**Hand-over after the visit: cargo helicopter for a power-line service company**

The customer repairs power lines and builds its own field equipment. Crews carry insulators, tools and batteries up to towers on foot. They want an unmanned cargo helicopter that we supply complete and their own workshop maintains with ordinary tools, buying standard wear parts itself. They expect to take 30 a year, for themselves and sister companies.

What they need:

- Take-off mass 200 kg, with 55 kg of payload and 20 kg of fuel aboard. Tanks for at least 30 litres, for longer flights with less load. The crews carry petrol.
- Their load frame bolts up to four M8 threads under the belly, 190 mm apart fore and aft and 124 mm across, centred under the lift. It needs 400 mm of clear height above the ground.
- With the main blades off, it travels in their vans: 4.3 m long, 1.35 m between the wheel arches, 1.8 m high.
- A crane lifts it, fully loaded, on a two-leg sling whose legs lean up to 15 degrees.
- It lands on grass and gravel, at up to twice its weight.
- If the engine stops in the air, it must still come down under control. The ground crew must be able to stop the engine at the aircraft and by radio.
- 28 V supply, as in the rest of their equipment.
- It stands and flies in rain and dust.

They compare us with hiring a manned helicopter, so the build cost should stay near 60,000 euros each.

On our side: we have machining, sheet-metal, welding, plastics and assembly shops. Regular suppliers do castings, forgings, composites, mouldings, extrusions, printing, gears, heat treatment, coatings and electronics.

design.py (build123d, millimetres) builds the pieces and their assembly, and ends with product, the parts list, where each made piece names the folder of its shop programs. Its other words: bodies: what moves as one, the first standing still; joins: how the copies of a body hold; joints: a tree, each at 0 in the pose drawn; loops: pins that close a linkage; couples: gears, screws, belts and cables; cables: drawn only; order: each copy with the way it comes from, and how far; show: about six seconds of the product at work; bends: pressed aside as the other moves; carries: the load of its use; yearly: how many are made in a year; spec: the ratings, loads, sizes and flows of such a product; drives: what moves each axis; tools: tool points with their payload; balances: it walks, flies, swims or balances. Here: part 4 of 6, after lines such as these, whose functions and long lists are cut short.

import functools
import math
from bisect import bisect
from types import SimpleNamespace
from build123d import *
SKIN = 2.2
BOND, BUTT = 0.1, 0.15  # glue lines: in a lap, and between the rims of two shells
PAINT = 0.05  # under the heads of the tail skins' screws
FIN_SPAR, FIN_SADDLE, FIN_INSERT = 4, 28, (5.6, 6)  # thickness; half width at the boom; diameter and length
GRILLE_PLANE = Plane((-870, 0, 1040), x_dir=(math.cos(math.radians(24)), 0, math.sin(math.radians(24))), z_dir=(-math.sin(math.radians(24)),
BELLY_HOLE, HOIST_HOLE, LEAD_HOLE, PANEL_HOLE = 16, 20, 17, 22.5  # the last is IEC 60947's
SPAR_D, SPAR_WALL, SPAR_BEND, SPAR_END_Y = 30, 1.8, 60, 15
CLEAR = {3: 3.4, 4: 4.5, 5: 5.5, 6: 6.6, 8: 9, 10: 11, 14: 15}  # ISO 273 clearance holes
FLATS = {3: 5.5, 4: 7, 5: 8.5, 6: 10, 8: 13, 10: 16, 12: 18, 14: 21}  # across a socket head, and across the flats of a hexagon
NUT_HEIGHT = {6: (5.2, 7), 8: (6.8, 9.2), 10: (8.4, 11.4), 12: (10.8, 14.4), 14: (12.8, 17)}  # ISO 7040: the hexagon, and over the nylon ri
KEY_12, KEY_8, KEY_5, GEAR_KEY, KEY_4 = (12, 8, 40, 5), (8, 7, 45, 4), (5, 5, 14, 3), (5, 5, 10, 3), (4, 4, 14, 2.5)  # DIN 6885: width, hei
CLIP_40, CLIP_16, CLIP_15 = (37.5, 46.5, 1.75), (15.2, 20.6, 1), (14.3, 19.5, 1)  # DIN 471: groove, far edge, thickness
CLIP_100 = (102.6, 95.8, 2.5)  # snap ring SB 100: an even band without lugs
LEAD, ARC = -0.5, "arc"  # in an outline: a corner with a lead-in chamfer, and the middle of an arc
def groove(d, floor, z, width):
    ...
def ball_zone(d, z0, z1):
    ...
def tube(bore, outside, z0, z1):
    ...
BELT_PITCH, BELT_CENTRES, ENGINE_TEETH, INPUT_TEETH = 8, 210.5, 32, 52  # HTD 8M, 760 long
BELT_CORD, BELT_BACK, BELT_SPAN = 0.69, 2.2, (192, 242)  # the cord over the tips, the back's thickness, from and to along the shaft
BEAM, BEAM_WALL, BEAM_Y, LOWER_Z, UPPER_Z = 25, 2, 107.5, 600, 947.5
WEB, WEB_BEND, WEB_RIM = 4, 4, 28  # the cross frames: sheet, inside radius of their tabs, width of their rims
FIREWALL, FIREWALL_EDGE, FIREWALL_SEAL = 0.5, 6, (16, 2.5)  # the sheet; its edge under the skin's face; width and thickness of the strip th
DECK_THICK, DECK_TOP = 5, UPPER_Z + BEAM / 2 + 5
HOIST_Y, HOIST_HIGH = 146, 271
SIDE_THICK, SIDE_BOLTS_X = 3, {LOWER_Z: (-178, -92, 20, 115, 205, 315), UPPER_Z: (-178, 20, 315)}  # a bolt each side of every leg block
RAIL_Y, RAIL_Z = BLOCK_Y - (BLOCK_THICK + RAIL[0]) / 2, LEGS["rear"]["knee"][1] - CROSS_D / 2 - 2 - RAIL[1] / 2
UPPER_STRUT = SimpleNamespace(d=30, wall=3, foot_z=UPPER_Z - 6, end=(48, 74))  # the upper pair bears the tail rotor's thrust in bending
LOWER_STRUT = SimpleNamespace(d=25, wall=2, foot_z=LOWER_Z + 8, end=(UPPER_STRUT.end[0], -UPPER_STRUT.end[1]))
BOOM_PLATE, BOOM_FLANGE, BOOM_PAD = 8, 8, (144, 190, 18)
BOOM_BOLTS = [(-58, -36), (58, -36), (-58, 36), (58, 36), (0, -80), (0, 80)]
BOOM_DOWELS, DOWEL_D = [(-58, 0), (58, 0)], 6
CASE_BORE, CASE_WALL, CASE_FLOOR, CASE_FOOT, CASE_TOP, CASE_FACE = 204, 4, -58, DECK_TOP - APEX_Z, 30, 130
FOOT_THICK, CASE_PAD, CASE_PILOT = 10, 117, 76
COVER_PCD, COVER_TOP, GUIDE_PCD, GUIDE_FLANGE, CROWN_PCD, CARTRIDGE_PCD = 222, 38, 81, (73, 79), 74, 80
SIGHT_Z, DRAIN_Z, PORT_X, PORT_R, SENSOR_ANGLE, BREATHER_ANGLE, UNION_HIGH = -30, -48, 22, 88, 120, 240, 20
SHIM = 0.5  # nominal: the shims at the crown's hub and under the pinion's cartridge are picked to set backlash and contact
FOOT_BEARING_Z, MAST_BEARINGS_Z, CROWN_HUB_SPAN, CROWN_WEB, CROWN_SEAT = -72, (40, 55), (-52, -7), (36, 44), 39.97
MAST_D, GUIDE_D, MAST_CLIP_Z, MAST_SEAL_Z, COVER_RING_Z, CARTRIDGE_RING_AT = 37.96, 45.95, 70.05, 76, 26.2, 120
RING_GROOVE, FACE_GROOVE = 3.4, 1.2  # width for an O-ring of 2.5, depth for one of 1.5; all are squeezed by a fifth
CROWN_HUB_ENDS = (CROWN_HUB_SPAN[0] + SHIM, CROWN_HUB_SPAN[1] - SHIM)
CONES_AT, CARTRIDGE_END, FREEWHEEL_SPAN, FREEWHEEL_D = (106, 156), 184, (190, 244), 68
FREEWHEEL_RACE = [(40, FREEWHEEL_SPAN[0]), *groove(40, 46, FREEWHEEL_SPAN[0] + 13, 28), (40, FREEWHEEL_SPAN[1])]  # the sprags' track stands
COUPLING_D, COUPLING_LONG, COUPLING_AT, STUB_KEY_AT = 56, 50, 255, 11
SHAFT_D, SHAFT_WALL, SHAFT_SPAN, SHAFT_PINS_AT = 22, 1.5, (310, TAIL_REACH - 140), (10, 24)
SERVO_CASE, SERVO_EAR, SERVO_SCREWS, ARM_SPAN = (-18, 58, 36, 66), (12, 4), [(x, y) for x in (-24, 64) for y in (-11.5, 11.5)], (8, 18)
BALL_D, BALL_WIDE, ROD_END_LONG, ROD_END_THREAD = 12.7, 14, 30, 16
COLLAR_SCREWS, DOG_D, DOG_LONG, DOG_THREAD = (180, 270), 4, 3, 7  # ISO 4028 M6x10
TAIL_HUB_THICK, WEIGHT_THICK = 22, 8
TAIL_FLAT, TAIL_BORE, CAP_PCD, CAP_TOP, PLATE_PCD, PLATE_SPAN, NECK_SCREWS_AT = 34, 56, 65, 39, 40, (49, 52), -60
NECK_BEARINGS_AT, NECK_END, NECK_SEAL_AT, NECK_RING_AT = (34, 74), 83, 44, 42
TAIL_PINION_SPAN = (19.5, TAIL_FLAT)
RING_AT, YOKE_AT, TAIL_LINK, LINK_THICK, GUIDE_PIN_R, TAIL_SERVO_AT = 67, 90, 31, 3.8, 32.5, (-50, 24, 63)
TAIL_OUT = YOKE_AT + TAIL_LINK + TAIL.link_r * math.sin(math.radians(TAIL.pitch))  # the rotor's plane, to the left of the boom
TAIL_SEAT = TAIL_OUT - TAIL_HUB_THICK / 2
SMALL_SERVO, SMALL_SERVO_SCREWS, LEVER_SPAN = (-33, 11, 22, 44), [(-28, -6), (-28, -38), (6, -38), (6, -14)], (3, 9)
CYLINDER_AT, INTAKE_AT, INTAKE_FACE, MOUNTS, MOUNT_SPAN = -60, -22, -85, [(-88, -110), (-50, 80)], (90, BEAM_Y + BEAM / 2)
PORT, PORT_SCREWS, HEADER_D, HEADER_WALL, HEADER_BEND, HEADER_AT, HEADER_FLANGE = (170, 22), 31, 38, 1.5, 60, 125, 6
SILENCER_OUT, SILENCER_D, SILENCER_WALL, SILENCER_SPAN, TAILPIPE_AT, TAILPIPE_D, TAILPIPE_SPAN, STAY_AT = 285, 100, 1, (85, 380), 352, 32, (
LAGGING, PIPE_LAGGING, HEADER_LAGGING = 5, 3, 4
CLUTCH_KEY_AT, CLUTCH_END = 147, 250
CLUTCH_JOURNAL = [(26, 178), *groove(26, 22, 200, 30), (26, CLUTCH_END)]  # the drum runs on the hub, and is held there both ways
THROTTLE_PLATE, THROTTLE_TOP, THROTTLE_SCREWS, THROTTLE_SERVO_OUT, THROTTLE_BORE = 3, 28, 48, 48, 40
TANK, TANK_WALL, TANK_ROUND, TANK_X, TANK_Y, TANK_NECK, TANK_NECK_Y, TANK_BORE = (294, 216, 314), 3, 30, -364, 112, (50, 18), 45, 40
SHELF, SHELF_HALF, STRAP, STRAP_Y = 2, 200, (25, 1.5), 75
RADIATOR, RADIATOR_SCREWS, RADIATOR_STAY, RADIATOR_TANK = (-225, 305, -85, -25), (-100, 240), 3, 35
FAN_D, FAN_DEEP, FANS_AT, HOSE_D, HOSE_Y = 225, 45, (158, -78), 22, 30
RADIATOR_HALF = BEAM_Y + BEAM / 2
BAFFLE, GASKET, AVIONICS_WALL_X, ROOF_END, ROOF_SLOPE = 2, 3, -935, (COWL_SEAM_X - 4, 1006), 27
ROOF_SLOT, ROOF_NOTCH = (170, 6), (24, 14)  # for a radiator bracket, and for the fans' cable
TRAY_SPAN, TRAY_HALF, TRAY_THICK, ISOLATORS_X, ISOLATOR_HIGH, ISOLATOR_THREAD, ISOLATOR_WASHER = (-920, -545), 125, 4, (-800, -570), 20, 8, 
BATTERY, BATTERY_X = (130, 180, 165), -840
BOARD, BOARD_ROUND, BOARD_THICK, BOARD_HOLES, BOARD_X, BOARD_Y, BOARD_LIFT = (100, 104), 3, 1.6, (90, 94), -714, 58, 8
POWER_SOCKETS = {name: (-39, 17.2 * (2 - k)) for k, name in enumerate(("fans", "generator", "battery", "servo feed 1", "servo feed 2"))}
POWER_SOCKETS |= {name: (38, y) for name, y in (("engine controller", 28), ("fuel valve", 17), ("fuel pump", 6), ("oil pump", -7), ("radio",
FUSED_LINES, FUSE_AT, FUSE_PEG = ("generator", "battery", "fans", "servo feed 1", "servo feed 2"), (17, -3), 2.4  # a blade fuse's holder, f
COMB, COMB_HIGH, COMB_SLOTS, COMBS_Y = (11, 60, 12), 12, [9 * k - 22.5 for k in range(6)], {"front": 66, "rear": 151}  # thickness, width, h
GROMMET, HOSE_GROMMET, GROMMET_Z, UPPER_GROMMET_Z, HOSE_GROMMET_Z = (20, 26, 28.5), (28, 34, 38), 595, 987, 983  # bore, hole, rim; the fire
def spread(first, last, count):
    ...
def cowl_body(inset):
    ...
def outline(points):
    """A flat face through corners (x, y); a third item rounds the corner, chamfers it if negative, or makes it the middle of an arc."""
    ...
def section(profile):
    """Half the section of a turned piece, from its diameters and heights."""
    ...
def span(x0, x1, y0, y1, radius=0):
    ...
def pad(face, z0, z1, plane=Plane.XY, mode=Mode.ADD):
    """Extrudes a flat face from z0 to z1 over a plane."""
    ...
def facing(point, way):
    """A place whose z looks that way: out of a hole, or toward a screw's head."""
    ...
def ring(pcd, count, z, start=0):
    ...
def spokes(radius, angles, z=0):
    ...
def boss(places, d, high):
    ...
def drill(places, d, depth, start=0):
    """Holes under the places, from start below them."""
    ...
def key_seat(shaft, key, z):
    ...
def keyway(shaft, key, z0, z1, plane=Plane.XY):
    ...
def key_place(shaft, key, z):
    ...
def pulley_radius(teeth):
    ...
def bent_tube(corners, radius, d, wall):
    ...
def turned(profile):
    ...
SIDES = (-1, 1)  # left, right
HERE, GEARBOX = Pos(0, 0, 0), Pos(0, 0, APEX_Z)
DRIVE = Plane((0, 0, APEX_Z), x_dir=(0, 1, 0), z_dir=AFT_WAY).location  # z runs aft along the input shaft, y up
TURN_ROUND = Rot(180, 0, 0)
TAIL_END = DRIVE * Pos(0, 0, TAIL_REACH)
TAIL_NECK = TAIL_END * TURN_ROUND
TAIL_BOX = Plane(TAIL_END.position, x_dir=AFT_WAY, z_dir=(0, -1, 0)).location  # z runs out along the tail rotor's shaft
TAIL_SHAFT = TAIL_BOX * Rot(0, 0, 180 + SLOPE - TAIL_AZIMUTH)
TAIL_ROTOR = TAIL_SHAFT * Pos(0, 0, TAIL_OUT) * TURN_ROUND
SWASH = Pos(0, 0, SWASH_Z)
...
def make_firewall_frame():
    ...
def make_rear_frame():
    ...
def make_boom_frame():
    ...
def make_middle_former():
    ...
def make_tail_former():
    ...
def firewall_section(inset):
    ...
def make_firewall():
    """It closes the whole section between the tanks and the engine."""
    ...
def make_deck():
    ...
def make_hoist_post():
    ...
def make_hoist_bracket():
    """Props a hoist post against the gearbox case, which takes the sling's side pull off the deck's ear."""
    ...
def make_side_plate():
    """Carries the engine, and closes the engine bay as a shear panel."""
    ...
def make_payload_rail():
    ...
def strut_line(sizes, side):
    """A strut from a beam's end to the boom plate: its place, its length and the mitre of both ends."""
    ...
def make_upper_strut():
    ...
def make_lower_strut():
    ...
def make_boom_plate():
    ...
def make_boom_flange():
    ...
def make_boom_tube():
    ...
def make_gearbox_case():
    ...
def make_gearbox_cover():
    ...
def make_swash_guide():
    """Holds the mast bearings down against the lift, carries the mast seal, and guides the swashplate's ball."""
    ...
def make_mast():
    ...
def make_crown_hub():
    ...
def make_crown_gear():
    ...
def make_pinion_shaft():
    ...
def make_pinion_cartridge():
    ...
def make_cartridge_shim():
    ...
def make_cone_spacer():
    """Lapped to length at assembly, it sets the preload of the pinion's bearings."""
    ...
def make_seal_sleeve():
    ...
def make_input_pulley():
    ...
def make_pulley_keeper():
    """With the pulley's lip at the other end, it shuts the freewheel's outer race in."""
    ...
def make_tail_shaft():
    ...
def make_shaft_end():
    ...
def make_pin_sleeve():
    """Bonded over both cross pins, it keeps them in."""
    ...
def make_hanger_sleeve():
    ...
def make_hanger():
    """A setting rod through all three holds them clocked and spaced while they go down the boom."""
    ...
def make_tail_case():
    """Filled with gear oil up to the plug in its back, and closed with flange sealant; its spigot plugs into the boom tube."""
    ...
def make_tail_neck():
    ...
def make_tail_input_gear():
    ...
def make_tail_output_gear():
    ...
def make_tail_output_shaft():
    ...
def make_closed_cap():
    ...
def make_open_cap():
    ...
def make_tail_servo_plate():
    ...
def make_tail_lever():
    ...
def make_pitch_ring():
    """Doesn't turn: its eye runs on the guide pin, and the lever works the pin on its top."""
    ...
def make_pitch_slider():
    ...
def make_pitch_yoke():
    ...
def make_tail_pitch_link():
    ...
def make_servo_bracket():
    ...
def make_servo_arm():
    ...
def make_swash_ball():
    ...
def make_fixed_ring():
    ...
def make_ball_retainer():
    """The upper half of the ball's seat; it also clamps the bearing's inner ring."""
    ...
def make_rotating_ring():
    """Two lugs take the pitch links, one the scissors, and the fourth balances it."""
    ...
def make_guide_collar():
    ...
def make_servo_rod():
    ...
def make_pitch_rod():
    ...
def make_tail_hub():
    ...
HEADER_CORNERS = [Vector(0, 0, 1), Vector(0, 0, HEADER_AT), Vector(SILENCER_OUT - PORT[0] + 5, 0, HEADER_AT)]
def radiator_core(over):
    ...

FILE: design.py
def cowl_section(plane, x0, x1):
    """The outline of a sheet that lies on a plane and fits inside the cowl."""
    sides = [level.to_local_coords((cowl_body(SKIN + 2 * BOND) & level * span(x0, x1, -300, 0)).face()) for level in (plane, plane.offset(BAFFLE))]
    with BuildSketch() as sheet:
        add(sides[0])
        add(sides[1], mode=Mode.INTERSECT)
        mirror(about=Plane.XZ)
    return sheet.face()


def make_inlet_baffle():
    """Bonded in the cowl, it lies on the radiator's gasket, so that the fans draw only through the grille."""
    with BuildPart() as baffle:
        pad(cowl_section(INLET_BAFFLE, -450, (ROOF_END[0] - INLET_BAFFLE.origin.X) / INLET_BAFFLE.x_dir.X), 0, BAFFLE)
        pad(radiator_core(0), 0, BAFFLE, mode=Mode.SUBTRACT)
    return baffle.part


def make_avionics_roof():
    """Bonded in the cowl with the wall, it leads hot air and rain past the battery and the boards to the outlets."""
    with BuildPart() as roof:
        pad(cowl_section(ROOF, -ROOF_LONG - 10, 0), 0, BAFFLE)
        for y, (long, wide) in [(side * (RADIATOR_HALF + RADIATOR_STAY / 2), ROOF_SLOT) for side in SIDES] + [(0, ROOF_NOTCH)]:
            pad(span(-long, wide, y - wide / 2, y + wide / 2, wide / 2), 0, BAFFLE, mode=Mode.SUBTRACT)
    return roof.part


def make_avionics_wall():
    with BuildPart() as wall:
        pad(cowl_section(AVIONICS_WALL, BOND, 300), 0, BAFFLE)
    return wall.part


def tray_holes():
    with BuildSketch() as holes:
        for places, d in ((ISOLATORS, CLEAR[6]), (BOARD_POSTS, 3), (UNIT_SCREWS[:4], 4)):
            with Locations(*((at(place).X, at(place).Y) for place in places)):
                Circle(d / 2)
        with Locations(*((BATTERY_X + side * (BATTERY[0] / 2 + 2), 0) for side in SIDES)):
            SlotCenterToCenter(STRAP[0] + 1, 4, rotation=90)
    return holes.sketch


def make_avionics_tray():
    with BuildPart() as tray:
        pad(span(*TRAY_SPAN, -TRAY_HALF, TRAY_HALF, 20), 0, TRAY_THICK)
        extrude(tray_holes(), amount=TRAY_THICK, mode=Mode.SUBTRACT)
    return tray.part


def make_cable_comb():
    """It straddles the edge of a frame, and the cables snap into its slots"""
    thick, wide, down = COMB
    with BuildPart() as piece:
        with BuildSketch(Plane.YZ):
            add(span(-wide / 2, wide / 2, -down, COMB_HIGH + 5, 2))
            with Locations(*((y, COMB_HIGH) for y in COMB_SLOTS)):
                Circle(3.25, mode=Mode.SUBTRACT)
                Rectangle(3.6, 8, align=(Align.CENTER, Align.MIN), mode=Mode.SUBTRACT)
        extrude(amount=thick / 2, both=True)
        pad(span(-WEB / 2 - BOND, WEB / 2 + BOND, -wide, wide), -down, 0, mode=Mode.SUBTRACT)
    return piece.part


def bare_board():
    with BuildPart() as board:
        with BuildSketch():
            RectangleRounded(*BOARD, BOARD_ROUND)
            with Locations(*BOARD_CORNERS):
                Circle(1.6, mode=Mode.SUBTRACT)
        extrude(amount=BOARD_THICK)
    return board.part


def make_power_board():
    with BuildPart() as board:
        add(bare_board())
        drill([Pos(*POWER_SOCKETS[name], BOARD_THICK) * Pos(*FUSE_AT) for name in FUSED_LINES], FUSE_PEG, BOARD_THICK)
    return board.part


def make_servo_board():
    return bare_board()


# ---------------------------------------------------------------- bought parts

STANDARD = {  # cap screws are of class 12.9; every screw that has no lock nut gets medium-strength threadlocker
    "Bulge screw": "ISO7380 M4x12", "Dome screw": "ISO7380 M4x12",
    "Firewall screw": "ISO7380 M4x6", "Unit screw": "ISO7380 M4x8", "Pulley screw": "ISO7380 M4x8", "Board screw": "ISO7380 M3x6",
    "Leg bolt": "ISO4762 M8x70", "Skid bolt": "ISO4762 M6x40", "Skid nut": "ISO7040 M6", "Side bolt": "ISO4762 M6x40", "Side nut": "ISO7040 M6",
    "Boom bolt": "ISO4762 M8x30", "Hanger screw": "ISO7380 M5x10", "Neck screw": "ISO7380 M5x16", "Deck bolt": "ISO4762 M8x25", "Deck nut": "ISO7040 M8", "Hoist nut": "ISO7040 M8",
    "Cover screw": "ISO4762 M6x20", "Bracket screw": "ISO4762 M6x25", "Guide screw": "ISO4762 M6x16", "Crown screw": "ISO4762 M8x16", "Cartridge screw": "ISO4762 M8x20",
    "Cover O-ring": "ORING 200x2.5", "Cartridge O-ring": "ORING 58x2.5", "Guide O-ring": "ORING 68x1.5", "Sleeve O-ring": "ORING 25x1.5",
    "Cap screw": "ISO4762 M4x10", "Plate screw": "ISO10642 M4x10", "Guide pin": "ISO2338 5x40", "Ring pin": "ISO2338 5x14", "Shaft pin": "ISO2338 4x22", "Small servo screw": "ISO4762 M3x25",
    "Servo screw": "ISO4762 M5x10", "Rod end bolt": "ISO4762 M6x25", "Lock nut": "ISO4035 M6", "Retainer screw": "ISO4762 M3x16", "Arm pinch screw": "ISO4762 M4x16", "Lever pinch screw": "ISO4762 M3x10",
    "Keeper screw": "ISO7380 M5x12", "Neck O-ring": "ORING 55x2.5", "Boom dowel": "ISO2338 6x20", "Boom nut": "ISO7040 M8", "Hoist screw": "ISO4762 M5x12",
    "Mast nut": "ISO7040 M10", "Main spindle bolt": "ISO4762 M14x35", "Main horn screw": "ISO4762 M6x20",
    "Main root nut": "ISO7040 M14", "Tail hub nut": "ISO7040 M10", "Tail hub washer": "ISO7089 M10", "Tail spindle bolt": "ISO4762 M8x20",
    "Tail horn screw": "ISO4762 M3x10", "Tail root nut": "ISO7040 M8",
    "Mount screw": "ISO4762 M8x45", "Mount washer": "ISO7089 M8", "Stay screw": "ISO4762 M8x16", "Exhaust screw": "ISO4762 M8x20", "Clutch bolt": "ISO4762 M10x100", "Throttle screw": "ISO4762 M6x40",
    "Radiator screw": "ISO4762 M6x12", "Tray screw": "ISO4762 M6x10", "Isolator screw": "ISO4762 M6x35", "Jack bolt": "ISO4762 M6x20", "Jack screw": "ISO4017 M8x35", "Jack nut": "ISO4035 M8",
}
FITTED_BOLTS = {  # thread, length, plain shank, grams: no thread lies where they are sheared
    "Mast bolt": (10, 68, 53, 53), "Main root bolt": (14, 88, 67, 133), "Tail root bolt": (8, 66, 54, 32),
}
BEARINGS = {  # what is ordered, bore, outside, width, grams; ball bearings have C3 play for their tight seats, and all but the foot and pinion bearings are sealed and greased
    "Mast bearing": ("ball bearing 6008", 40, 68, 15, 190),
    "Foot bearing": ("ball bearing 6007", 35, 62, 14, 150),
    "Pinion bearing": ("tapered roller bearing 32005", 25, 47, 15, 110),
    "Hanger bearing": ("BEARING 6805", 25, 37, 7, 22),
    "Neck bearing": ("BEARING 6002", 15, 32, 9, 30),
    "Output bearing": ("BEARING 6002", 15, 32, 9, 30),
    "Slider bearing": ("BEARING 6804", 20, 32, 7, 18),
    "Swash bearing": ("thin-section ball bearing 61816-2RS", 80, 100, 10, 150),
    "Main grip bearing": ("sealed needle roller bearing NA4906-2RS", 30, 47, 18, 105),  # between them they shut in the thrust bearing's grease
    "Tail grip bearing": ("BEARING 6902", 15, 28, 7, 16),
}
THRUST_BEARINGS = {"Main thrust bearing": ("roller thrust bearing 81106", 30, 47, 11, 60), "Tail thrust bearing": ("needle thrust bearing AXK1528 with washers AS1528 and LS1528", 15, 28, 5.75, 16)}


def hexagon(flats, z0, z1, mode=Mode.ADD):
    radius = flats / math.sqrt(3)
    pad(outline([(radius * math.cos(a), radius * math.sin(a)) for a in spread(0, 2 * math.pi, 7)[1:]]), z0, z1, mode=mode)


@functools.cache
def catalogue(order):
    kind, size = order.split()
    d, long = ([float(number) for number in size.lstrip("M").split("x")] + [0])[:2]
    shank = [(0, -long), (d, -long, -min(0.12 * d, 0.6))]
    with BuildPart() as part:
        if kind == "ISO4762":
            revolve(section([*shank, (d, 0), (FLATS[d], 0), (FLATS[d], d, -0.1 * d), (0, d)]))
            hexagon(0.8 * d, 0.45 * d, d, Mode.SUBTRACT)
        elif kind == "ISO7380":
            revolve(section([*shank, (d, 0), (1.9 * d, 0), (1.9 * d, 0.08 * d), (1.45 * d, 0.38 * d, ARC), (0.8 * d, 0.55 * d), (0, 0.55 * d)]))
            hexagon(0.6 * d, 0.2 * d, d, Mode.SUBTRACT)
        elif kind == "ISO10642":
            revolve(section([*shank, (d, -0.62 * d), (2.24 * d, 0), (0, 0)]))
            hexagon(0.6 * d, -0.44 * d, 0, Mode.SUBTRACT)
        elif kind == "ISO4017":
            revolve(section([*shank, (d, 0), (0, 0)]))
            hexagon(FLATS[d], 0, 0.66 * d)
        elif kind == "ISO7040":
            hexagon(FLATS[d], 0, NUT_HEIGHT[d][0])
            boss([Pos(0, 0, 0)], 0.9 * FLATS[d], NUT_HEIGHT[d][1])
            Hole(d / 2)
        elif kind == "ISO4035":
            hexagon(FLATS[d], 0, d / 2)
            Hole(d / 2)
        elif kind == "ISO7089":
            revolve(section(tube(1.05 * d, 2 * d, 0, 0.2 * d)))
        elif kind == "ISO2338":
            revolve(section([(0, 0), (d, 0, -0.1 * d), (d, long, -0.1 * d), (0, long)]))
        else:
            Torus((d + long) / 2, long / 2)
    return part.part


def standard(name):
    return catalogue(STANDARD[name])


def inner_ring(name):
    if name in THRUST_BEARINGS:
        _, bore, outside, wide, _ = THRUST_BEARINGS[name]
        return turned(tube(bore, outside - 1, wide / 2, wide))
    _, bore, outside, wide, _ = BEARINGS[name]
    race = bore + 0.32 * (outside - bore)
    return turned([(bore, 0, -0.3), (race, 0), (race, wide), (bore, wide, -0.3)])


def outer_ring(name):
    if name in THRUST_BEARINGS:
        _, bore, outside, wide, _ = THRUST_BEARINGS[name]
        return turned(tube(bore + 0.2, outside - 0.1, 0, wide / 2))
    _, bore, outside, wide, _ = BEARINGS[name]
    race = bore + 0.32 * (outside - bore)
    return turned([(race, 0), (outside, 0, -0.3), (outside, wide, -0.3), (race, wide)])


def make_key(key):
    with BuildPart() as part:
        pad(span(-key[0] / 2, key[0] / 2, -key[2] / 2, key[2] / 2, key[0] / 2), 0, key[1])
    return part.part


def make_circlip(clip):
    with BuildPart() as part:
        revolve(section(tube(*sorted(clip[:2]), 0, clip[2])), revolution_arc=335)
    return part.part


def make_lip_seal(shaft, outside, wide):
    return turned([(shaft, 0), (shaft + 2, 0), (shaft + 3, wide - 1.5), (outside - 3, wide - 1.5), (outside - 3, 0), (outside, 0, -0.3), (outside, wide), (shaft + 1, wide), (shaft, 1.5)])


def make_shoulder_screw(shoulder, long, m, thread):
    """Its origin is where the shoulder seats."""
    with BuildPart() as screw:
        revolve(section([(0, -thread), (m, -thread, LEAD), (m, 0), (shoulder - 0.04, 0), (shoulder - 0.04, long), (1.65 * shoulder, long), (1.65 * shoulder, long + 0.7 * shoulder, LEAD), (0, long + 0.7 * shoulder)]))
        hexagon(shoulder / 2, long + 0.3 * shoulder, long + shoulder, Mode.SUBTRACT)
    return screw.part


def make_fitted_bolt(name):
    m, long = FITTED_BOLTS[name][:2]
    with BuildPart() as bolt:
        revolve(section([(0, -long), (m, -long, LEAD), (m, 0), (0, 0)]))
        hexagon(FLATS[m], 0, 0.63 * m)
    return bolt.part


def make_flange_screw(m, long):
    with BuildPart() as screw:
        revolve(section([(0, -long), (m, -long, -0.3), (m, 0), (2.6 * m, 0), (2.6 * m, 0.2 * m), (1.8 * m, 0.2 * m), (m, 0.6 * m), (0, 0.6 * m)]))
        hexagon(0.6 * m, 0.2 * m, m, Mode.SUBTRACT)
    return screw.part


def make_plug(m, long, flats, high, nose=0):
    """What screws into the gearbox wall: a hexagon on a thread, and a plain nose beyond the thread."""
    with BuildPart() as plug:
        boss([Pos(0, 0, -long)], m, long)
        hexagon(flats, 0, 6)
        boss([Pos(0, 0, -long - nose)], m - 3, nose + long + high)
    return plug.part


def make_oil_union():
    with BuildPart() as union:
        add(make_plug(12, 9, 17, UNION_HIGH))
        Hole(3)
    return union.part


def make_core_plug():
    return turned([(24, 0), (26.1, 0), (26.1, 8, 2), (0, 8), (0, 7), (24, 7, 1)])


def make_rod_end():
    with BuildPart() as end:
        boss([facing((-3.4, 0, 0), (1, 0, 0))], 20, 6.8)
        revolve(section([(0, 7), (6, 7), (10, 13), (10, ROD_END_LONG), (0, ROD_END_LONG)]))
        Sphere(BALL_D / 2 + 0.03, rotation=(0, 90, 0), mode=Mode.SUBTRACT)
        drill([Pos(0, 0, ROD_END_LONG)], 6, ROD_END_THREAD)
    return end.part


def make_rod_end_ball():
    zone = ball_zone(BALL_D, -4.8, 4.8)
    return turned([(6.05, -BALL_WIDE / 2), (zone[0][0], -BALL_WIDE / 2), *zone, (zone[0][0], BALL_WIDE / 2), (6.05, BALL_WIDE / 2)])


def make_swash_servo():
    x0, x1, wide, deep = SERVO_CASE
    with BuildPart() as servo:
        pad(span(x0, x1, -wide / 2, wide / 2, 3), -deep, 0)
        pad(span(x0 - SERVO_EAR[0], x1 + SERVO_EAR[0], -wide / 2, wide / 2, 3), -SERVO_EAR[1], 0)
        boss([Pos(x1 - 18, 0, -deep - 8)], 12, 8)
        drill([Pos(0, 0, 0)], 14.1, 15.1)
        drill([Pos(x, y, 0) for x, y in SERVO_SCREWS], CLEAR[5], SERVO_EAR[1])
    return servo.part


def drive_square(size):
    half = size / 2 - 0.04
    return span(-half, half, -half, half, LEAD)


def servo_output(d, deep, square, seat, m):
    with BuildPart() as output:
        boss([Pos(0, 0, -deep)], d, deep + seat[0])
        pad(drive_square(square), seat[0], seat[1] - 0.1)
        drill([Pos(0, 0, seat[1])], m, 2.5 * m)
    return output.part


def make_small_servo():
    x0, x1, wide, deep = SMALL_SERVO
    with BuildPart() as servo:
        pad(span(x0, x1, -wide / 2, wide / 2, 2), -deep, 0)
        boss([facing((x0, 0, -deep / 2), (-1, 0, 0))], 8, 5)
        drill([Pos(0, 0, 0)], 8.1, 8.1)
        drill(SMALL_SERVO_HEADS, CLEAR[3], wide)
    return servo.part


def make_freewheel_inner():
    with BuildPart() as race:
        revolve(section([(25, FREEWHEEL_SPAN[0], LEAD), *FREEWHEEL_RACE, (25, FREEWHEEL_SPAN[1], LEAD)]))
        keyway(25, KEY_8, *FREEWHEEL_SPAN)
    return race.part


def make_freewheel_outer():
    """Its sprags grip the inner race in powered flight, and let it overrun in autorotation."""
    with BuildPart() as race:
        revolve(section([(FREEWHEEL_D, FREEWHEEL_SPAN[0], -1), (FREEWHEEL_D, FREEWHEEL_SPAN[1], -1), *FREEWHEEL_RACE[::-1]]))
        key_seat(FREEWHEEL_D, KEY_8, sum(FREEWHEEL_SPAN) / 2)
    return race.part


def make_dog_screw():
    """Its origin is the shoulder behind the dog."""
    with BuildPart() as screw:
        revolve(section([(0, -DOG_LONG), (DOG_D - 0.1, -DOG_LONG, -0.3), (DOG_D - 0.1, 0), (6, 0, LEAD), (6, DOG_THREAD), (0, DOG_THREAD)]))
        hexagon(3, DOG_THREAD - 3, DOG_THREAD, Mode.SUBTRACT)
    return screw.part


def make_pinion_nut():
    with BuildPart() as nut:
        revolve(section([(20, 0), (32, 0, -1), (32, 6, LEAD), (20, 6)]))
        with PolarLocations(16, 4):
            Box(4, 4, 20, mode=Mode.SUBTRACT)
    return nut.part

def make_disc_coupling():
    with BuildPart() as coupling:
        revolve(section([(15, 0, LEAD), (32, 0, -1), (32, 16), (COUPLING_D, 16), *groove(COUPLING_D, 34, 22, 6), (COUPLING_D, 34), (32, 34), (32, COUPLING_LONG, -1), (15, COUPLING_LONG, LEAD)]))
        keyway(15, KEY_5, 0, COUPLING_LONG)
    return coupling.part


def make_belt():
    large, small = pulley_radius(INPUT_TEETH), pulley_radius(ENGINE_TEETH)
    down = (large - small) / BELT_CENTRES
    out = math.sqrt(1 - down * down)
    with BuildPart() as belt:
        for over, mode in ((BELT_BACK, Mode.ADD), (0.02, Mode.SUBTRACT)):
            a, b = large + over, small + over
            loop = [(a * out, -a * down), (0, a, ARC), (-a * out, -a * down), (-b * out, -BELT_CENTRES - b * down), (0, -BELT_CENTRES - b, ARC), (b * out, -BELT_CENTRES - b * down)]
            pad(outline(loop), *BELT_SPAN, mode=mode)
    return belt.part


def make_engine():
    with BuildPart() as engine:
        revolve(section([(0, -160), (128, -160, 10), (128, -135), (144, -135, 4), (144, 60, 10), (80, 100), (80, 115, 3), (0, 115)]))
        pad(span(-52, 52, CYLINDER_AT - 52, CYLINDER_AT + 52, 30), -250, 250, Plane.YZ)  # cylinders in their water jackets
        for side in SIDES:
            pad(span(-55, 55, CYLINDER_AT - 55, CYLINDER_AT + 55, 32), *sorted((side * 250, side * 286)), Plane.YZ)  # head
            boss([facing((side * 286, 0, CYLINDER_AT), (side, 0, 0))], 22, 44)  # plug cap
        for port in PORTS:
            pad(port * span(-26, 26, -PORT_SCREWS - 11, PORT_SCREWS + 11, 12), -45, 0)
        pad(span(-32, 32, -32, 32, 6), -30, 0, Plane(INTAKE))
        for y, z in MOUNTS:
            boss([facing((-MOUNT_SPAN[0], y, z), (1, 0, 0))], 34, 2 * MOUNT_SPAN[0])
            pad(span(y, 0, z - 12, z + 12), -40, 40, Plane.YZ)
        boss([STARTER], 60, 100)
        boss(WATER_STUBS, 22, 50)
        drill([Pos(0, 0, 115)], 30.1, 255.1)
        drill(PORTS, HEADER_D - 2 * HEADER_WALL, 35)
        drill([INTAKE], THROTTLE_BORE + 2, 28)
        drill(ENGINE_MOUNTS, 8, 16)
        drill(within(PORTS, FLANGE_SCREWS), 8, 17, HEADER_FLANGE)
        drill(within(INTAKE, INTAKE_SCREWS), 6, 15)
    return engine.part


def make_crankshaft():
    with BuildPart() as shaft:
        revolve(section([(0, -140), (30, -140), (30, 115.2), (40, 115.2), (40, 120), (30, 120), (30, 174, -1), (10, 174), (10, 146), (0, 146)]))
        key_seat(30, KEY_8, CLUTCH_KEY_AT)
    return shaft.part


def make_clutch_hub():
    with BuildPart() as hub:
        revolve(section([(30, 120, LEAD), (56, 120), (56, 124), (138, 124), (138, 166), (56, 166), (56, 178), *CLUTCH_JOURNAL, (10.5, CLUTCH_END), (10.5, 175), (30, 175)]))
        keyway(30, KEY_8, 120, 175)
        with Locations(*ring(110, 4, 145, 45)):
            Box(40, 6, 50, mode=Mode.SUBTRACT)  # between the four shoes
    return hub.part


def make_clutch_drum():
    with BuildPart() as drum:
        revolve(section([(138, 122), (148, 122), (148, 174, 4), (66, 174), (66, 183), (52, 183), (52, FREEWHEEL_SPAN[0]), (39.98, FREEWHEEL_SPAN[0]),
                         *groove(39.98, CLIP_40[0], FREEWHEEL_SPAN[1] + 0.05, 1.85), (39.98, CLUTCH_END, LEAD), *CLUTCH_JOURNAL[::-1], (58, 178), (58, 169), (138, 169)]))
        key_seat(40, KEY_12, sum(FREEWHEEL_SPAN) / 2)
    return drum.part


def make_tray_isolator():
    """A bobbin with a thread in each end."""
    high, deep = ISOLATOR_HIGH, ISOLATOR_THREAD
    return turned([(0, deep), (6, deep), (6, 0), (20, 0), (20, 3), (17.6, high / 2, ARC), (20, high - 3), (20, high), (6, high), (6, high - deep), (0, high - deep)])


def make_throttle_body():
    with BuildPart() as body:
        pad(span(-31, 31, -31, 31, 6), THROTTLE_PLATE, THROTTLE_TOP)
        boss([Pos(0, 0, THROTTLE_TOP)], 48, 24)
        Hole(THROTTLE_BORE / 2)
        drill([THROTTLE_SERVO], 8.1, 100, -100)
        drill(INTAKE_SCREWS, CLEAR[6], THROTTLE_TOP, -THROTTLE_TOP)
    return body.part


def make_throttle_spindle():
    with BuildPart() as spindle:
        pad(drive_square(5), LEVER_SPAN[1] + 0.2, 15)
        boss([Pos(0, 0, 15)], 8, 64)
        boss([facing((0, -0.5, THROTTLE_SERVO_OUT), (0, 1, 0))], THROTTLE_BORE - 0.3, 1)
    return spindle.part


def make_air_filter():
    return turned([(48, 10), (56, 10), (56, 26), (78, 30, 3), (72, 88, 6), (0, 88), (0, 82), (48, 82)])


def make_silencer_jacket():
    """Laced round the silencer, its caps and its tailpipe, it keeps their heat off the skins."""
    z0, z1 = SILENCER_SPAN[0] - SILENCER_WALL, SILENCER_SPAN[1] + SILENCER_WALL
    d = SILENCER_D + 2 * LAGGING
    with BuildPart() as jacket:
        revolve(section([(0, z0 - LAGGING), (d, z0 - LAGGING, LAGGING), (d, z1 + LAGGING, LAGGING), (0, z1 + LAGGING)]))
        boss(spokes(0, [0], TAILPIPE_AT), TAILPIPE_D + 2 * PIPE_LAGGING, TAILPIPE_SPAN[1] - 2)
        drill([up(z1)], SILENCER_D, z1 - z0)
        drill(spokes(TAILPIPE_SPAN[1], [0], TAILPIPE_AT), TAILPIPE_D, TAILPIPE_SPAN[1])
        for z, hole in ((HEADER_AT, HEADER_D + 2 * HEADER_LAGGING + 1), (STAY_AT, 20)):
            drill(spokes(SILENCER_D, [180], z), hole, SILENCER_D)
    return jacket.part


def make_header_wrap():
    corners = [Vector(0, 0, HEADER_FLANGE + 10), HEADER_CORNERS[1], Vector(SILENCER_OUT - PORT[0] - SILENCER_D / 2 - 0.5, 0, HEADER_AT)]
    return bent_tube(corners, HEADER_BEND, HEADER_D + 2 * HEADER_LAGGING, HEADER_LAGGING)


def make_radiator():
    """Its fans draw about 0.46 m3/s through the grille: 24 kW with coolant at 95 C and air at 25 C, against 22 kW in hover."""
    x0, x1, z0, z1 = RADIATOR
    with BuildPart() as radiator:
        pad(span(x0, x1, -RADIATOR_HALF, RADIATOR_HALF, 25), z0, z1)
        pad(radiator_core(8), z1, z1 + GASKET)  # foam gasket
        pad(radiator_core(0), z1, z1 + GASKET, mode=Mode.SUBTRACT)
        with Locations(((x0 + x1) / 2, 0, z1)), GridLocations(0, 16, 1, 13):
            Box(x1 - x0 - 2 * RADIATOR_TANK - 4, 10, 6, mode=Mode.SUBTRACT)
        boss(FANS, FAN_D, FAN_DEEP)
        drill(within(FANS, TURN_ROUND), FAN_D - 8, 30)
        boss(FANS, 80, FAN_DEEP)
        boss([facing((x1 - 8, 76, (z0 + z1) / 2 + 8), (1, 0, 0))], 32, 28)  # filler cap
        boss(within(GRILLE_PLANE.location.inverse(), RADIATOR_STUBS), HOSE_D, 35)
        drill(RADIATOR_BOLTS, 6, 12)
    return radiator.part


def make_strap(x_half, z0, z1, radius):
    """A loop of webbing round what stands on a sheet, with its buckle on top."""
    wide, thick = STRAP
    with BuildPart() as strap:
        for over, mode in ((thick, Mode.ADD), (0, Mode.SUBTRACT)):
            x, low, high = x_half + over, z0 - over, z1 + over
            pad(outline([(-x, low, over), (x, low, over), (x, high, radius + over), (-x, high, radius + over)]), -wide / 2, wide / 2, Plane.XZ, mode)
        pad(span(-18, 18, -wide / 2 - 2, wide / 2 + 2, 3), z1 + thick, z1 + 5)
    return strap.part


def make_tank_cap():
    return turned([(0, -14), (TANK_BORE + 0.6, -14, -1), (TANK_BORE + 0.6, 0), (56, 0), (56, 10, 2), (14, 10), (14, 24), (0, 24)])


def make_battery():
    long, wide, high = BATTERY
    with BuildPart() as battery:
        pad(outline([(-long / 2, 0), (long / 2, 0), (long / 2, high, 5), (-long / 2, high, 5)]), -wide / 2, wide / 2, Plane.XZ)
        boss(TERMINALS, 16, 8)
    return battery.part


def make_unit(name):
    long, wide, high = UNITS[name][0]
    with BuildPart() as unit:
        pad(span(-long / 2, long / 2, -wide / 2, wide / 2, 5), 0, high)
        chamfer(unit.edges().group_by(Axis.Z)[-1], 1.5)
        pad(span(-long / 2 - 13, long / 2 + 13, -9, 9, 4), 0, UNIT_FOOT)
        pad(span(-long / 3, long / 3, -6, 6, 3), high, high + UNIT_SOCKET)
        drill(unit_feet(name), CLEAR[4], UNIT_FOOT)
    return unit.part


def make_board_spacer():
    with BuildPart() as spacer:
        hexagon(5.5, -BOARD_LIFT, 0)
        boss([Pos(0, 0, -BOARD_LIFT - 5)], 3, 5)
        drill([Pos(0, 0, 0)], 3, 6)
    return spacer.part


def make_lifting_eye():
    with BuildPart() as eye:
        revolve(section([(0, -13), (8, -13, LEAD), (8, 0), (20, 0), (20, 4), (12, 8), (0, 8)]))
        with Locations((0, 0, 20)):
            Torus(13, 4, rotation=(90, 0, 0))
    return eye.part


def make_anchor_nut():
    with BuildPart() as nut:
        pad(span(-17, 17, -6, 6, 6), 0, 0.8)
        boss([HERE], 7, 6)
        Hole(2)
    return nut.part


def make_stop_button():
    return turned([(0, -30), (18, -30), (18, -14), (22, -14), (22, 0), (29, 0), (29, 5), (18, 5), (18, 10), (32, 10), (32, 18, 6), (0, 18)])


def make_height_sensor():
    return turned([(0, -22), (14, -22), (14, -14), (22, -14), (22, 0), (64, 0), (64, 8), (44, 26, 8), (0, 26)])


def make_master_switch():
    with BuildPart() as switch:
        revolve(section([(0, -40), (21, -40, -1), (21, -14), (22, -14), (22, 0), (34, 0), (34, 5, 2), (14, 5), (14, 10), (0, 10)]))
        pad(span(-16, 16, -3, 3, 2), 10, 22)  # its key
    return switch.part


def make_bulkhead_coupling():
    """The tanks are filled and drained through one, with the cowl off, and the main gearbox through another."""
    with BuildPart() as coupling:
        revolve(section([(0, -26), (7, -26), (7, -14), (22, -14), (22, 0), (20, 0), (20, 26, -1), (0, 26)]))
        hexagon(27, 0, 5)
        Hole(2.5)
    return coupling.part


def make_grommet(bore, hole, rim, wall):
    return turned([(bore, -wall - 1.5, 1), (rim, -wall - 1.5, 1), *groove(rim, hole, -wall, wall), (rim, 1.5, 1), (bore, 1.5, 1)])


def make_panel_nut():
    return turned(tube(22, 28, 0, 5))


def make_firewall_seal():
    with BuildPart() as seal:
        pad(firewall_section(SKIN + BOND), -FIREWALL_SEAL[1], 0)
        pad(firewall_section(SKIN + FIREWALL_SEAL[0]), -FIREWALL_SEAL[1], 0, mode=Mode.SUBTRACT)
    return seal.part


# ---------------------------------------------------------------- assembly


def copies(shape, *levels):
    """The shape at every place that the nested levels of places give."""
    return [place * shape for place in functools.reduce(within, levels, [HERE])]


if __name__ == "__main__":
    assembly = Compound(children=[
        HERE * make_left_cowl(),  # Left cowl-1
        HERE * make_right_cowl(),  # Right cowl-1
        HERE * make_left_body_skin(),  # Left body skin-1
        HERE * make_right_body_skin(),  # Right body skin-1
        HERE * make_left_tail_skin(),  # Left tail skin-1
        HERE * make_right_tail_skin(),  # Right tail skin-1
        HERE * make_left_bulge(),  # Left bulge-1
        HERE * make_right_bulge(),  # Right bulge-1
        HERE * make_mast_dome(),  # Mast dome-1
        GRILLE_PLANE.location * make_grille(),  # Grille-1
        INLET_BAFFLE.location * make_inlet_baffle(),  # Inlet baffle-1
        ROOF.location * make_avionics_roof(),  # Avionics roof-1
        AVIONICS_WALL.location * make_avionics_wall(),  # Avionics wall-1
        *copies(make_flange_screw(4, 8), COWL_SCREWS),  # Cowl screw
        *copies(make_flange_screw(4, 8), BODY_SCREWS),  # Body screw
        *copies(make_flange_screw(4, 8), TAIL_SCREWS, up(PAINT)),  # Tail skin screw
        *copies(standard("Bulge screw"), BULGE_SEATS, OVER_PANEL),  # Bulge screw
        *copies(standard("Dome screw"), DOME_SEATS, OVER_PANEL),  # Dome screw
        *copies(make_anchor_nut(), BULGE_SEATS + DOME_SEATS, behind(SKIN + 2 * BOND)),  # Anchor nut
        STOP_BUTTON * make_stop_button(),  # Stop button-1
        HEIGHT_SENSOR * make_height_sensor(),  # Height sensor-1
        MASTER_SWITCH * make_master_switch(),  # Master switch-1
        OIL_COUPLING * make_bulkhead_coupling(),  # Oil coupling-1
        FILLER * make_bulkhead_coupling(),  # Fuel coupling-1
        *copies(make_panel_nut(), within(list(PANEL_FITTINGS.values()), behind(SKIN + 0.55)) + [FILLER * behind(WEB)]),  # Panel nut
        *copies(make_hoist_post(), HOISTS),  # Hoist post
        *copies(make_lifting_eye(), HOISTS, up(HOIST_HIGH)),  # Lifting eye
        *copies(standard("Hoist nut"), HOISTS, behind(DECK_THICK)),  # Hoist nut
        *copies(make_hoist_bracket(), GEARBOX, HOIST_BRACKETS),  # Hoist bracket
        *copies(standard("Hoist screw"), GEARBOX, HOIST_BRACKETS, HOIST_SCREWS),  # Hoist screw
        LEG_PLACES["front"][0] * make_front_left_outer_fairing(),  # Front left outer fairing-1
        LEG_PLACES["front"][0] * make_front_left_inner_fairing(),  # Front left inner fairing-1
        LEG_PLACES["front"][0] * make_front_left_spar(),  # Front left spar-1
        LEG_PLACES["front"][1] * make_front_right_outer_fairing(),  # Front right outer fairing-1
        LEG_PLACES["front"][1] * make_front_right_inner_fairing(),  # Front right inner fairing-1
        LEG_PLACES["front"][1] * make_front_right_spar(),  # Front right spar-1
        *copies(make_front_leg_rib(), LEG_PLACES["front"]),  # Front leg rib
        KNEES["front"] * make_front_cross_tube(),  # Front cross tube-1
        *copies(make_front_leg_block(), KNEES["front"], BLOCKS),  # Front leg block
        LEG_PLACES["rear"][0] * make_rear_left_outer_fairing(),  # Rear left outer fairing-1
        LEG_PLACES["rear"][0] * make_rear_left_inner_fairing(),  # Rear left inner fairing-1
        LEG_PLACES["rear"][0] * make_rear_left_spar(),  # Rear left spar-1
        LEG_PLACES["rear"][1] * make_rear_right_outer_fairing(),  # Rear right outer fairing-1
        LEG_PLACES["rear"][1] * make_rear_right_inner_fairing(),  # Rear right inner fairing-1
        LEG_PLACES["rear"][1] * make_rear_right_spar(),  # Rear right spar-1
        *copies(make_rear_leg_rib(), LEG_PLACES["rear"]),  # Rear leg rib
        KNEES["rear"] * make_rear_cross_tube(),  # Rear cross tube-1
        *copies(make_rear_leg_block(), KNEES["rear"], BLOCKS),  # Rear leg block
        HERE * make_left_skid(),  # Left skid-1
        HERE * make_right_skid(),  # Right skid-1
        *copies(standard("Skid bolt"), LEG_PLACES["front"] + LEG_PLACES["rear"], SKID_BOLT),  # Skid bolt
        *copies(standard("Skid nut"), LEG_PLACES["front"] + LEG_PLACES["rear"], SKID_BOLT * behind(SPAR_D)),  # Skid nut
        *copies(standard("Leg bolt"), list(KNEES.values()), BLOCKS, LEG_BOLT),  # Leg bolt
        *copies(make_lower_beam(), pair(BEAM_Y, LOWER_Z)),  # Lower beam
        *copies(make_upper_beam(), pair(BEAM_Y, UPPER_Z)),  # Upper beam
        HERE * make_front_frame(),  # Front frame-1
        HERE * make_firewall_frame(),  # Firewall frame-1
        HERE * make_rear_frame(),  # Rear frame-1
        HERE * make_boom_frame(),  # Boom frame-1
        HERE * make_middle_former(),  # Middle former-1
        HERE * make_tail_former(),  # Tail former-1
        FIREWALL_PLACE * make_firewall(),  # Firewall-1
        FIREWALL_PLACE * make_firewall_seal(),  # Firewall seal-1
        *copies(standard("Firewall screw"), FIREWALL_HEADS),  # Firewall screw
        *copies(make_grommet(*GROMMET, WEB + FIREWALL), GROMMETS),  # Grommet
        *copies(make_grommet(*HOSE_GROMMET, WEB + FIREWALL), HOSE_GROMMETS),  # Hose grommet
        TAIL_LEAD * up(-0.4) * make_grommet(LEAD_HOLE - 3, LEAD_HOLE, LEAD_HOLE + 1.4, 3),  # Tail grommet-1
        *copies(make_cable_comb(), sum(COMBS.values(), [])),  # Cable comb
        up(DECK_TOP - DECK_THICK) * make_deck(),  # Deck-1
        *copies(make_payload_rail(), pair(RAIL_Y, RAIL_Z)),  # Payload rail
        *copies(make_side_plate(), pair(MOUNT_SPAN[1] + SIDE_THICK / 2, 0), Plane.XZ.offset(-SIDE_THICK / 2).location),  # Side plate
        *copies(make_beam_bush(), BEAM_BUSHES),  # Beam bush
        *copies(standard("Side bolt"), SIDE_BOLTS),  # Side bolt
        *copies(standard("Side nut"), SIDE_BOLTS, behind(SIDE_THICK + BEAM)),  # Side nut
        *copies(make_upper_strut(), [strut_line(UPPER_STRUT, side)[0] for side in SIDES]),  # Upper strut
        *copies(make_lower_strut(), [strut_line(LOWER_STRUT, side)[0] for side in SIDES]),  # Lower strut
        BOOM_JOINT * up(-WEB / 2 - BOOM_PLATE) * make_boom_plate(),  # Boom plate-1
        BOOM_JOINT * up(WEB / 2) * make_boom_flange(),  # Boom flange-1
        DRIVE * make_boom_tube(),  # Boom tube-1
        FIN_PLACES["upper"] * up(-FIN_SPAR / 2) * make_upper_fin_spar(),  # Upper fin spar-1
        FIN_PLACES["lower"] * up(-FIN_SPAR / 2) * make_lower_fin_spar(),  # Lower fin spar-1
        FIN_PLACES["upper"] * make_upper_root_fin_rib(),  # Upper root fin rib-1
        FIN_PLACES["upper"] * make_upper_tip_fin_rib(),  # Upper tip fin rib-1
        FIN_PLACES["lower"] * make_lower_root_fin_rib(),  # Lower root fin rib-1
        FIN_PLACES["lower"] * make_lower_middle_fin_rib(),  # Lower middle fin rib-1
        FIN_PLACES["lower"] * make_lower_tip_fin_rib(),  # Lower tip fin rib-1
        *copies(turned(tube(4, FIN_INSERT[0] + 0.08, -FIN_INSERT[1], 0)), FIN_SCREWS, UNDER_PANEL),  # Fin insert
        *copies(make_flange_screw(4, 8), FIN_SCREWS, up(PAINT)),  # Fin screw
        *copies(standard("Boom bolt"), BOOM_JOINT, [Pos(y, z, WEB / 2 + BOOM_FLANGE) for y, z in BOOM_BOLTS]),  # Boom bolt
        *copies(standard("Boom nut"), BOOM_JOINT, [Pos(y, z, 0) for y, z in BOOM_BOLTS], behind(WEB / 2 + BOOM_PLATE)),  # Boom nut
        *copies(standard("Boom dowel"), BOOM_JOINT, [Pos(y, z, -WEB / 2 - BOOM_PLATE) for y, z in BOOM_DOWELS]),  # Boom dowel
        GEARBOX * make_gearbox_case(),  # Gearbox case-1
        GEARBOX * make_gearbox_cover(),  # Gearbox cover-1
        GEARBOX * make_swash_guide(),  # Swash guide-1
        GEARBOX * make_mast(),  # Mast-1
        GEARBOX * make_crown_hub(),  # Crown hub-1
        *copies(turned(tube(40.1, 50, 0, SHIM)), GEARBOX, [up(CROWN_HUB_ENDS[1]), up(CROWN_HUB_SPAN[0])]),  # Crown shim
        GEARBOX * TURN_ROUND * make_crown_gear(),  # Crown gear-1
        GEARBOX * key_place(40, KEY_12, sum(CROWN_HUB_SPAN) / 2) * make_key(KEY_12),  # Crown key-1
        *copies(standard("Crown screw"), GEARBOX, CROWN_SCREWS),  # Crown screw
        *copies(make_circlip(CLIP_40), GEARBOX, [up(CROWN_HUB_SPAN[0] - 0.05 - CLIP_40[2]), up(MAST_CLIP_Z)]),  # Mast circlip
        *copies(inner_ring("Mast bearing"), GEARBOX, [up(z) for z in MAST_BEARINGS_Z]),  # Mast bearing inner
        *copies(outer_ring("Mast bearing"), GEARBOX, [up(z) for z in MAST_BEARINGS_Z]),  # Mast bearing outer
        *copies(inner_ring("Foot bearing"), GEARBOX, up(FOOT_BEARING_Z)),  # Foot bearing inner
        *copies(outer_ring("Foot bearing"), GEARBOX, up(FOOT_BEARING_Z)),  # Foot bearing outer
        GEARBOX * up(MAST_SEAL_Z) * make_lip_seal(40, 52, 7),  # Mast seal-1
        *copies(standard("Cover O-ring"), GEARBOX, up(COVER_RING_Z)),  # Cover O-ring
        *copies(standard("Guide O-ring"), GEARBOX, up(GUIDE_FLANGE[0] - FACE_GROOVE / 2)),  # Guide O-ring
        GEARBOX * up(FOOT_BEARING_Z + 1) * make_core_plug(),  # Mast plug-1
        *copies(standard("Cover screw"), GEARBOX, [COVER_SCREWS[k] for k in (0, 3, 4, 7, 8, 11)]),  # Cover screw
        *copies(standard("Guide screw"), GEARBOX, GUIDE_SCREWS),  # Guide screw
        *copies(standard("Deck bolt"), DECK_BOLTS),  # Deck bolt
        *copies(standard("Deck nut"), DECK_BOLTS, behind(FOOT_THICK + DECK_THICK)),  # Deck nut
        GEARBOX * SIGHT_GLASS * make_plug(16, 10, 21, 7),  # Sight glass-1
        *copies(make_oil_union(), GEARBOX, [OIL_SUCTION, OIL_DRAIN, OIL_JET]),  # Oil union
        GEARBOX * BREATHER * make_plug(12, 6, 17, 18),  # Breather-1
        GEARBOX * SPEED_SENSOR * make_plug(12, 10, 17, 20, 54),  # Rotor speed sensor-1
        DRIVE * make_pinion_shaft(),  # Pinion shaft-1
        DRIVE * make_pinion_cartridge(),  # Pinion cartridge-1
        DRIVE * up(CASE_FACE) * make_cartridge_shim(),  # Cartridge shim-1
        DRIVE * make_freewheel_inner(),  # Freewheel inner-1
        DRIVE * make_freewheel_outer(),  # Freewheel outer-1
        DRIVE * make_input_pulley(),  # Input pulley-1
        DRIVE * PULLEY_FACES[1] * make_pulley_keeper(),  # Pulley keeper-1
        *copies(standard("Keeper screw"), DRIVE * PULLEY_FACES[1], KEEPER_SCREWS),  # Keeper screw
        DRIVE * make_belt(),  # Belt-1
        DRIVE * make_tail_shaft(),  # Tail shaft-1
        *copies(inner_ring("Pinion bearing"), DRIVE, [up(z) for z in CONES_AT]),  # Pinion bearing inner
        *copies(outer_ring("Pinion bearing"), DRIVE, [up(z) for z in CONES_AT]),  # Pinion bearing outer
        DRIVE * up(CONES_AT[0] + 15) * make_cone_spacer(),  # Cone spacer-1
        DRIVE * up(CONES_AT[1] + 15) * make_seal_sleeve(),  # Seal sleeve-1
        DRIVE * up(CARTRIDGE_END - 8) * make_lip_seal(32, 47, 7),  # Pinion seal-1
        *copies(standard("Cartridge O-ring"), DRIVE, up(CARTRIDGE_RING_AT)),  # Cartridge O-ring
        *copies(standard("Sleeve O-ring"), DRIVE, up(FREEWHEEL_SPAN[0] - FACE_GROOVE / 2)),  # Sleeve O-ring
        *copies(standard("Cartridge screw"), DRIVE, CARTRIDGE_SCREWS),  # Cartridge screw
        *copies(make_key(KEY_8), DRIVE, [key_place(d, KEY_8, sum(FREEWHEEL_SPAN) / 2) for d in (25, FREEWHEEL_D)]),  # Freewheel key
        DRIVE * up(FREEWHEEL_SPAN[1]) * make_pinion_nut(),  # Pinion nut-1

        *copies(make_shaft_end(), SHAFT_ENDS),  # Shaft end
        *copies(standard("Shaft pin"), SHAFT_ENDS, SHAFT_PINS, up(-SHAFT_D)),  # Shaft pin
        *copies(make_pin_sleeve(), SHAFT_ENDS),  # Pin sleeve
        *copies(make_disc_coupling(), SHAFT_ENDS, COUPLING_PLACE),  # Disc coupling
        *copies(make_key(KEY_5), SHAFT_ENDS, COUPLING_PLACE, [key_place(15, KEY_5, z) for z in (STUB_KEY_AT, COUPLING_LONG - STUB_KEY_AT)]),  # Coupling key
        *copies(make_hanger(), HANGERS),  # Hanger
        *copies(make_hanger_sleeve(), HANGERS),  # Hanger sleeve
        *copies(inner_ring("Hanger bearing"), HANGERS, up(-3.5)),  # Hanger bearing inner
        *copies(outer_ring("Hanger bearing"), HANGERS, up(-3.5)),  # Hanger bearing outer
        *copies(standard("Hanger screw"), HANGERS, HANGER_SCREWS),  # Hanger screw
        TAIL_END * make_tail_case(),  # Tail case-1
        TAIL_NECK * make_tail_neck(),  # Tail neck-1
        TAIL_NECK * make_tail_input_gear(),  # Tail input gear-1
        *copies(inner_ring("Neck bearing"), TAIL_NECK, [up(z) for z in NECK_BEARINGS_AT]),  # Neck bearing inner
        *copies(outer_ring("Neck bearing"), TAIL_NECK, [up(z) for z in NECK_BEARINGS_AT]),  # Neck bearing outer
        TAIL_NECK * up(NECK_END + 0.05) * make_circlip(CLIP_15),  # Neck circlip-1
        TAIL_NECK * up(NECK_SEAL_AT) * make_lip_seal(15, 26, 7),  # Neck seal-1
        *copies(standard("Neck O-ring"), TAIL_NECK, up(NECK_RING_AT)),  # Neck O-ring
        TAIL_END * TAIL_OIL_PLUG * make_plug(12, 10, 17, 6, 4),  # Tail oil plug-1
        *copies(standard("Neck screw"), TAIL_END, NECK_SCREWS),  # Neck screw
        TAIL_SHAFT * make_tail_output_shaft(),  # Tail output shaft-1
        TAIL_SHAFT * TURN_ROUND * make_tail_output_gear(),  # Tail output gear-1
        TAIL_SHAFT * key_place(15, GEAR_KEY, -sum(TAIL_PINION_SPAN) / 2) * make_key(GEAR_KEY),  # Tail gear key-1
        TAIL_CAPS[0] * make_open_cap(),  # Open cap-1
        TAIL_CAPS[1] * make_closed_cap(),  # Closed cap-1
        *copies(standard("Cap screw"), TAIL_CAPS, CAP_SCREWS),  # Cap screw
        *copies(inner_ring("Output bearing"), TAIL_CAPS, up(TAIL_FLAT)),  # Output bearing inner
        *copies(outer_ring("Output bearing"), TAIL_CAPS, up(TAIL_FLAT)),  # Output bearing outer
        TAIL_BOX * up(PLATE_SPAN[0] - 5) * make_lip_seal(15, 24, 5),  # Output seal-1
        TAIL_BOX * make_tail_servo_plate(),  # Tail servo plate-1
        *copies(standard("Plate screw"), TAIL_BOX, PLATE_SCREWS),  # Plate screw
        *copies(standard("Guide pin"), TAIL_BOX, Pos(0, -GUIDE_PIN_R, TAIL_FLAT)),  # Guide pin
        TAIL_SERVO * make_small_servo(),  # Tail servo-1
        TAIL_LEVER * servo_output(8, 8, 5, LEVER_SPAN, 3),  # Tail servo output-1
        TAIL_LEVER * make_tail_lever(),  # Tail lever-1
        TAIL_LEVER * up(LEVER_SPAN[1]) * make_flange_screw(3, 6),  # Lever screw-1
        *copies(standard("Lever pinch screw"), TAIL_LEVER, LEVER_PINCH_SCREW),  # Lever pinch screw
        *copies(standard("Small servo screw"), [TAIL_SERVO, THROTTLE], SMALL_SERVO_HEADS),  # Small servo screw
        PITCH_RING * make_pitch_ring(),  # Pitch ring-1
        *copies(make_flange_screw(3, 6), PITCH_RING, RING_SCREWS),  # Ring screw
        *copies(standard("Ring pin"), PITCH_RING, facing((0, 18.5, 0), (0, 1, 0))),  # Ring pin
        *copies(inner_ring("Slider bearing"), PITCH_RING, up(-3.5)),  # Slider bearing inner
        *copies(outer_ring("Slider bearing"), PITCH_RING, up(-3.5)),  # Slider bearing outer
        TAIL_SHAFT * up(RING_AT) * make_pitch_slider(),  # Pitch slider-1
        YOKE * make_pitch_yoke(),  # Pitch yoke-1
        *copies(make_tail_pitch_link(), TAIL_LINKS),  # Tail pitch link
        *copies(make_shoulder_screw(5, LINK_THICK + 0.2, 4, 6), within(YOKE, YOKE_PINS) + HORN_PINS),  # Link screw
        TAIL_ROTOR * ALONG_BLADE * make_tail_hub(),  # Tail hub-1
        TAIL_SHAFT * key_place(12, KEY_4, TAIL_OUT) * make_key(KEY_4),  # Tail hub key-1
        *copies(standard("Tail hub washer"), TAIL_SHAFT, up(TAIL_SEAT + TAIL_HUB_THICK)),  # Tail hub washer
        *copies(standard("Tail hub nut"), TAIL_SHAFT, up(TAIL_SEAT + TAIL_HUB_THICK + 2)),  # Tail hub nut
        *copies(make_servo_bracket(), STATIONS),  # Servo bracket
        *copies(standard("Bracket screw"), STATIONS, BRACKET_SCREWS),  # Bracket screw
        *copies(make_swash_servo(), SERVOS),  # Swash servo
        *copies(servo_output(14, 15, 9, ARM_SPAN, 5), SERVOS),  # Swash servo output
        *copies(standard("Servo screw"), STATIONS, SERVO_HEADS),  # Servo screw
        *copies(make_servo_arm(), SERVOS),  # Servo arm
        *copies(make_flange_screw(5, 10), SERVOS, up(ARM_SPAN[1])),  # Arm screw
        *copies(standard("Arm pinch screw"), SERVOS, ARM_PINCH_SCREW),  # Arm pinch screw
        *copies(make_servo_rod(), RODS[:3]),  # Servo rod
        *copies(make_pitch_rod(), RODS[3:]),  # Pitch rod
        *copies(make_rod_end(), ROD_ENDS),  # Rod end
        *copies(make_rod_end_ball(), BALLS),  # Rod end ball
        *copies(standard("Rod end bolt"), BALLS, ON_STUD),  # Rod end bolt
        *copies(standard("Lock nut"), ROD_ENDS, up(ROD_END_LONG)),  # Lock nut
        SWASH * make_swash_ball(),  # Swash ball-1
        SWASH * make_fixed_ring(),  # Fixed ring-1
        SWASH * make_ball_retainer(),  # Ball retainer-1
        SWASH * make_rotating_ring(),  # Rotating ring-1
        *copies(inner_ring("Swash bearing"), SWASH, up(-5)),  # Swash bearing inner
        *copies(outer_ring("Swash bearing"), SWASH, up(-5)),  # Swash bearing outer
        SWASH * up(-5 - CLIP_100[2]) * make_circlip(CLIP_100),  # Swash circlip-1
        *copies(standard("Retainer screw"), SWASH, RETAINER_SCREWS),  # Retainer screw
        FIXED_SCISSORS.collar * make_guide_collar(),  # Guide collar-1
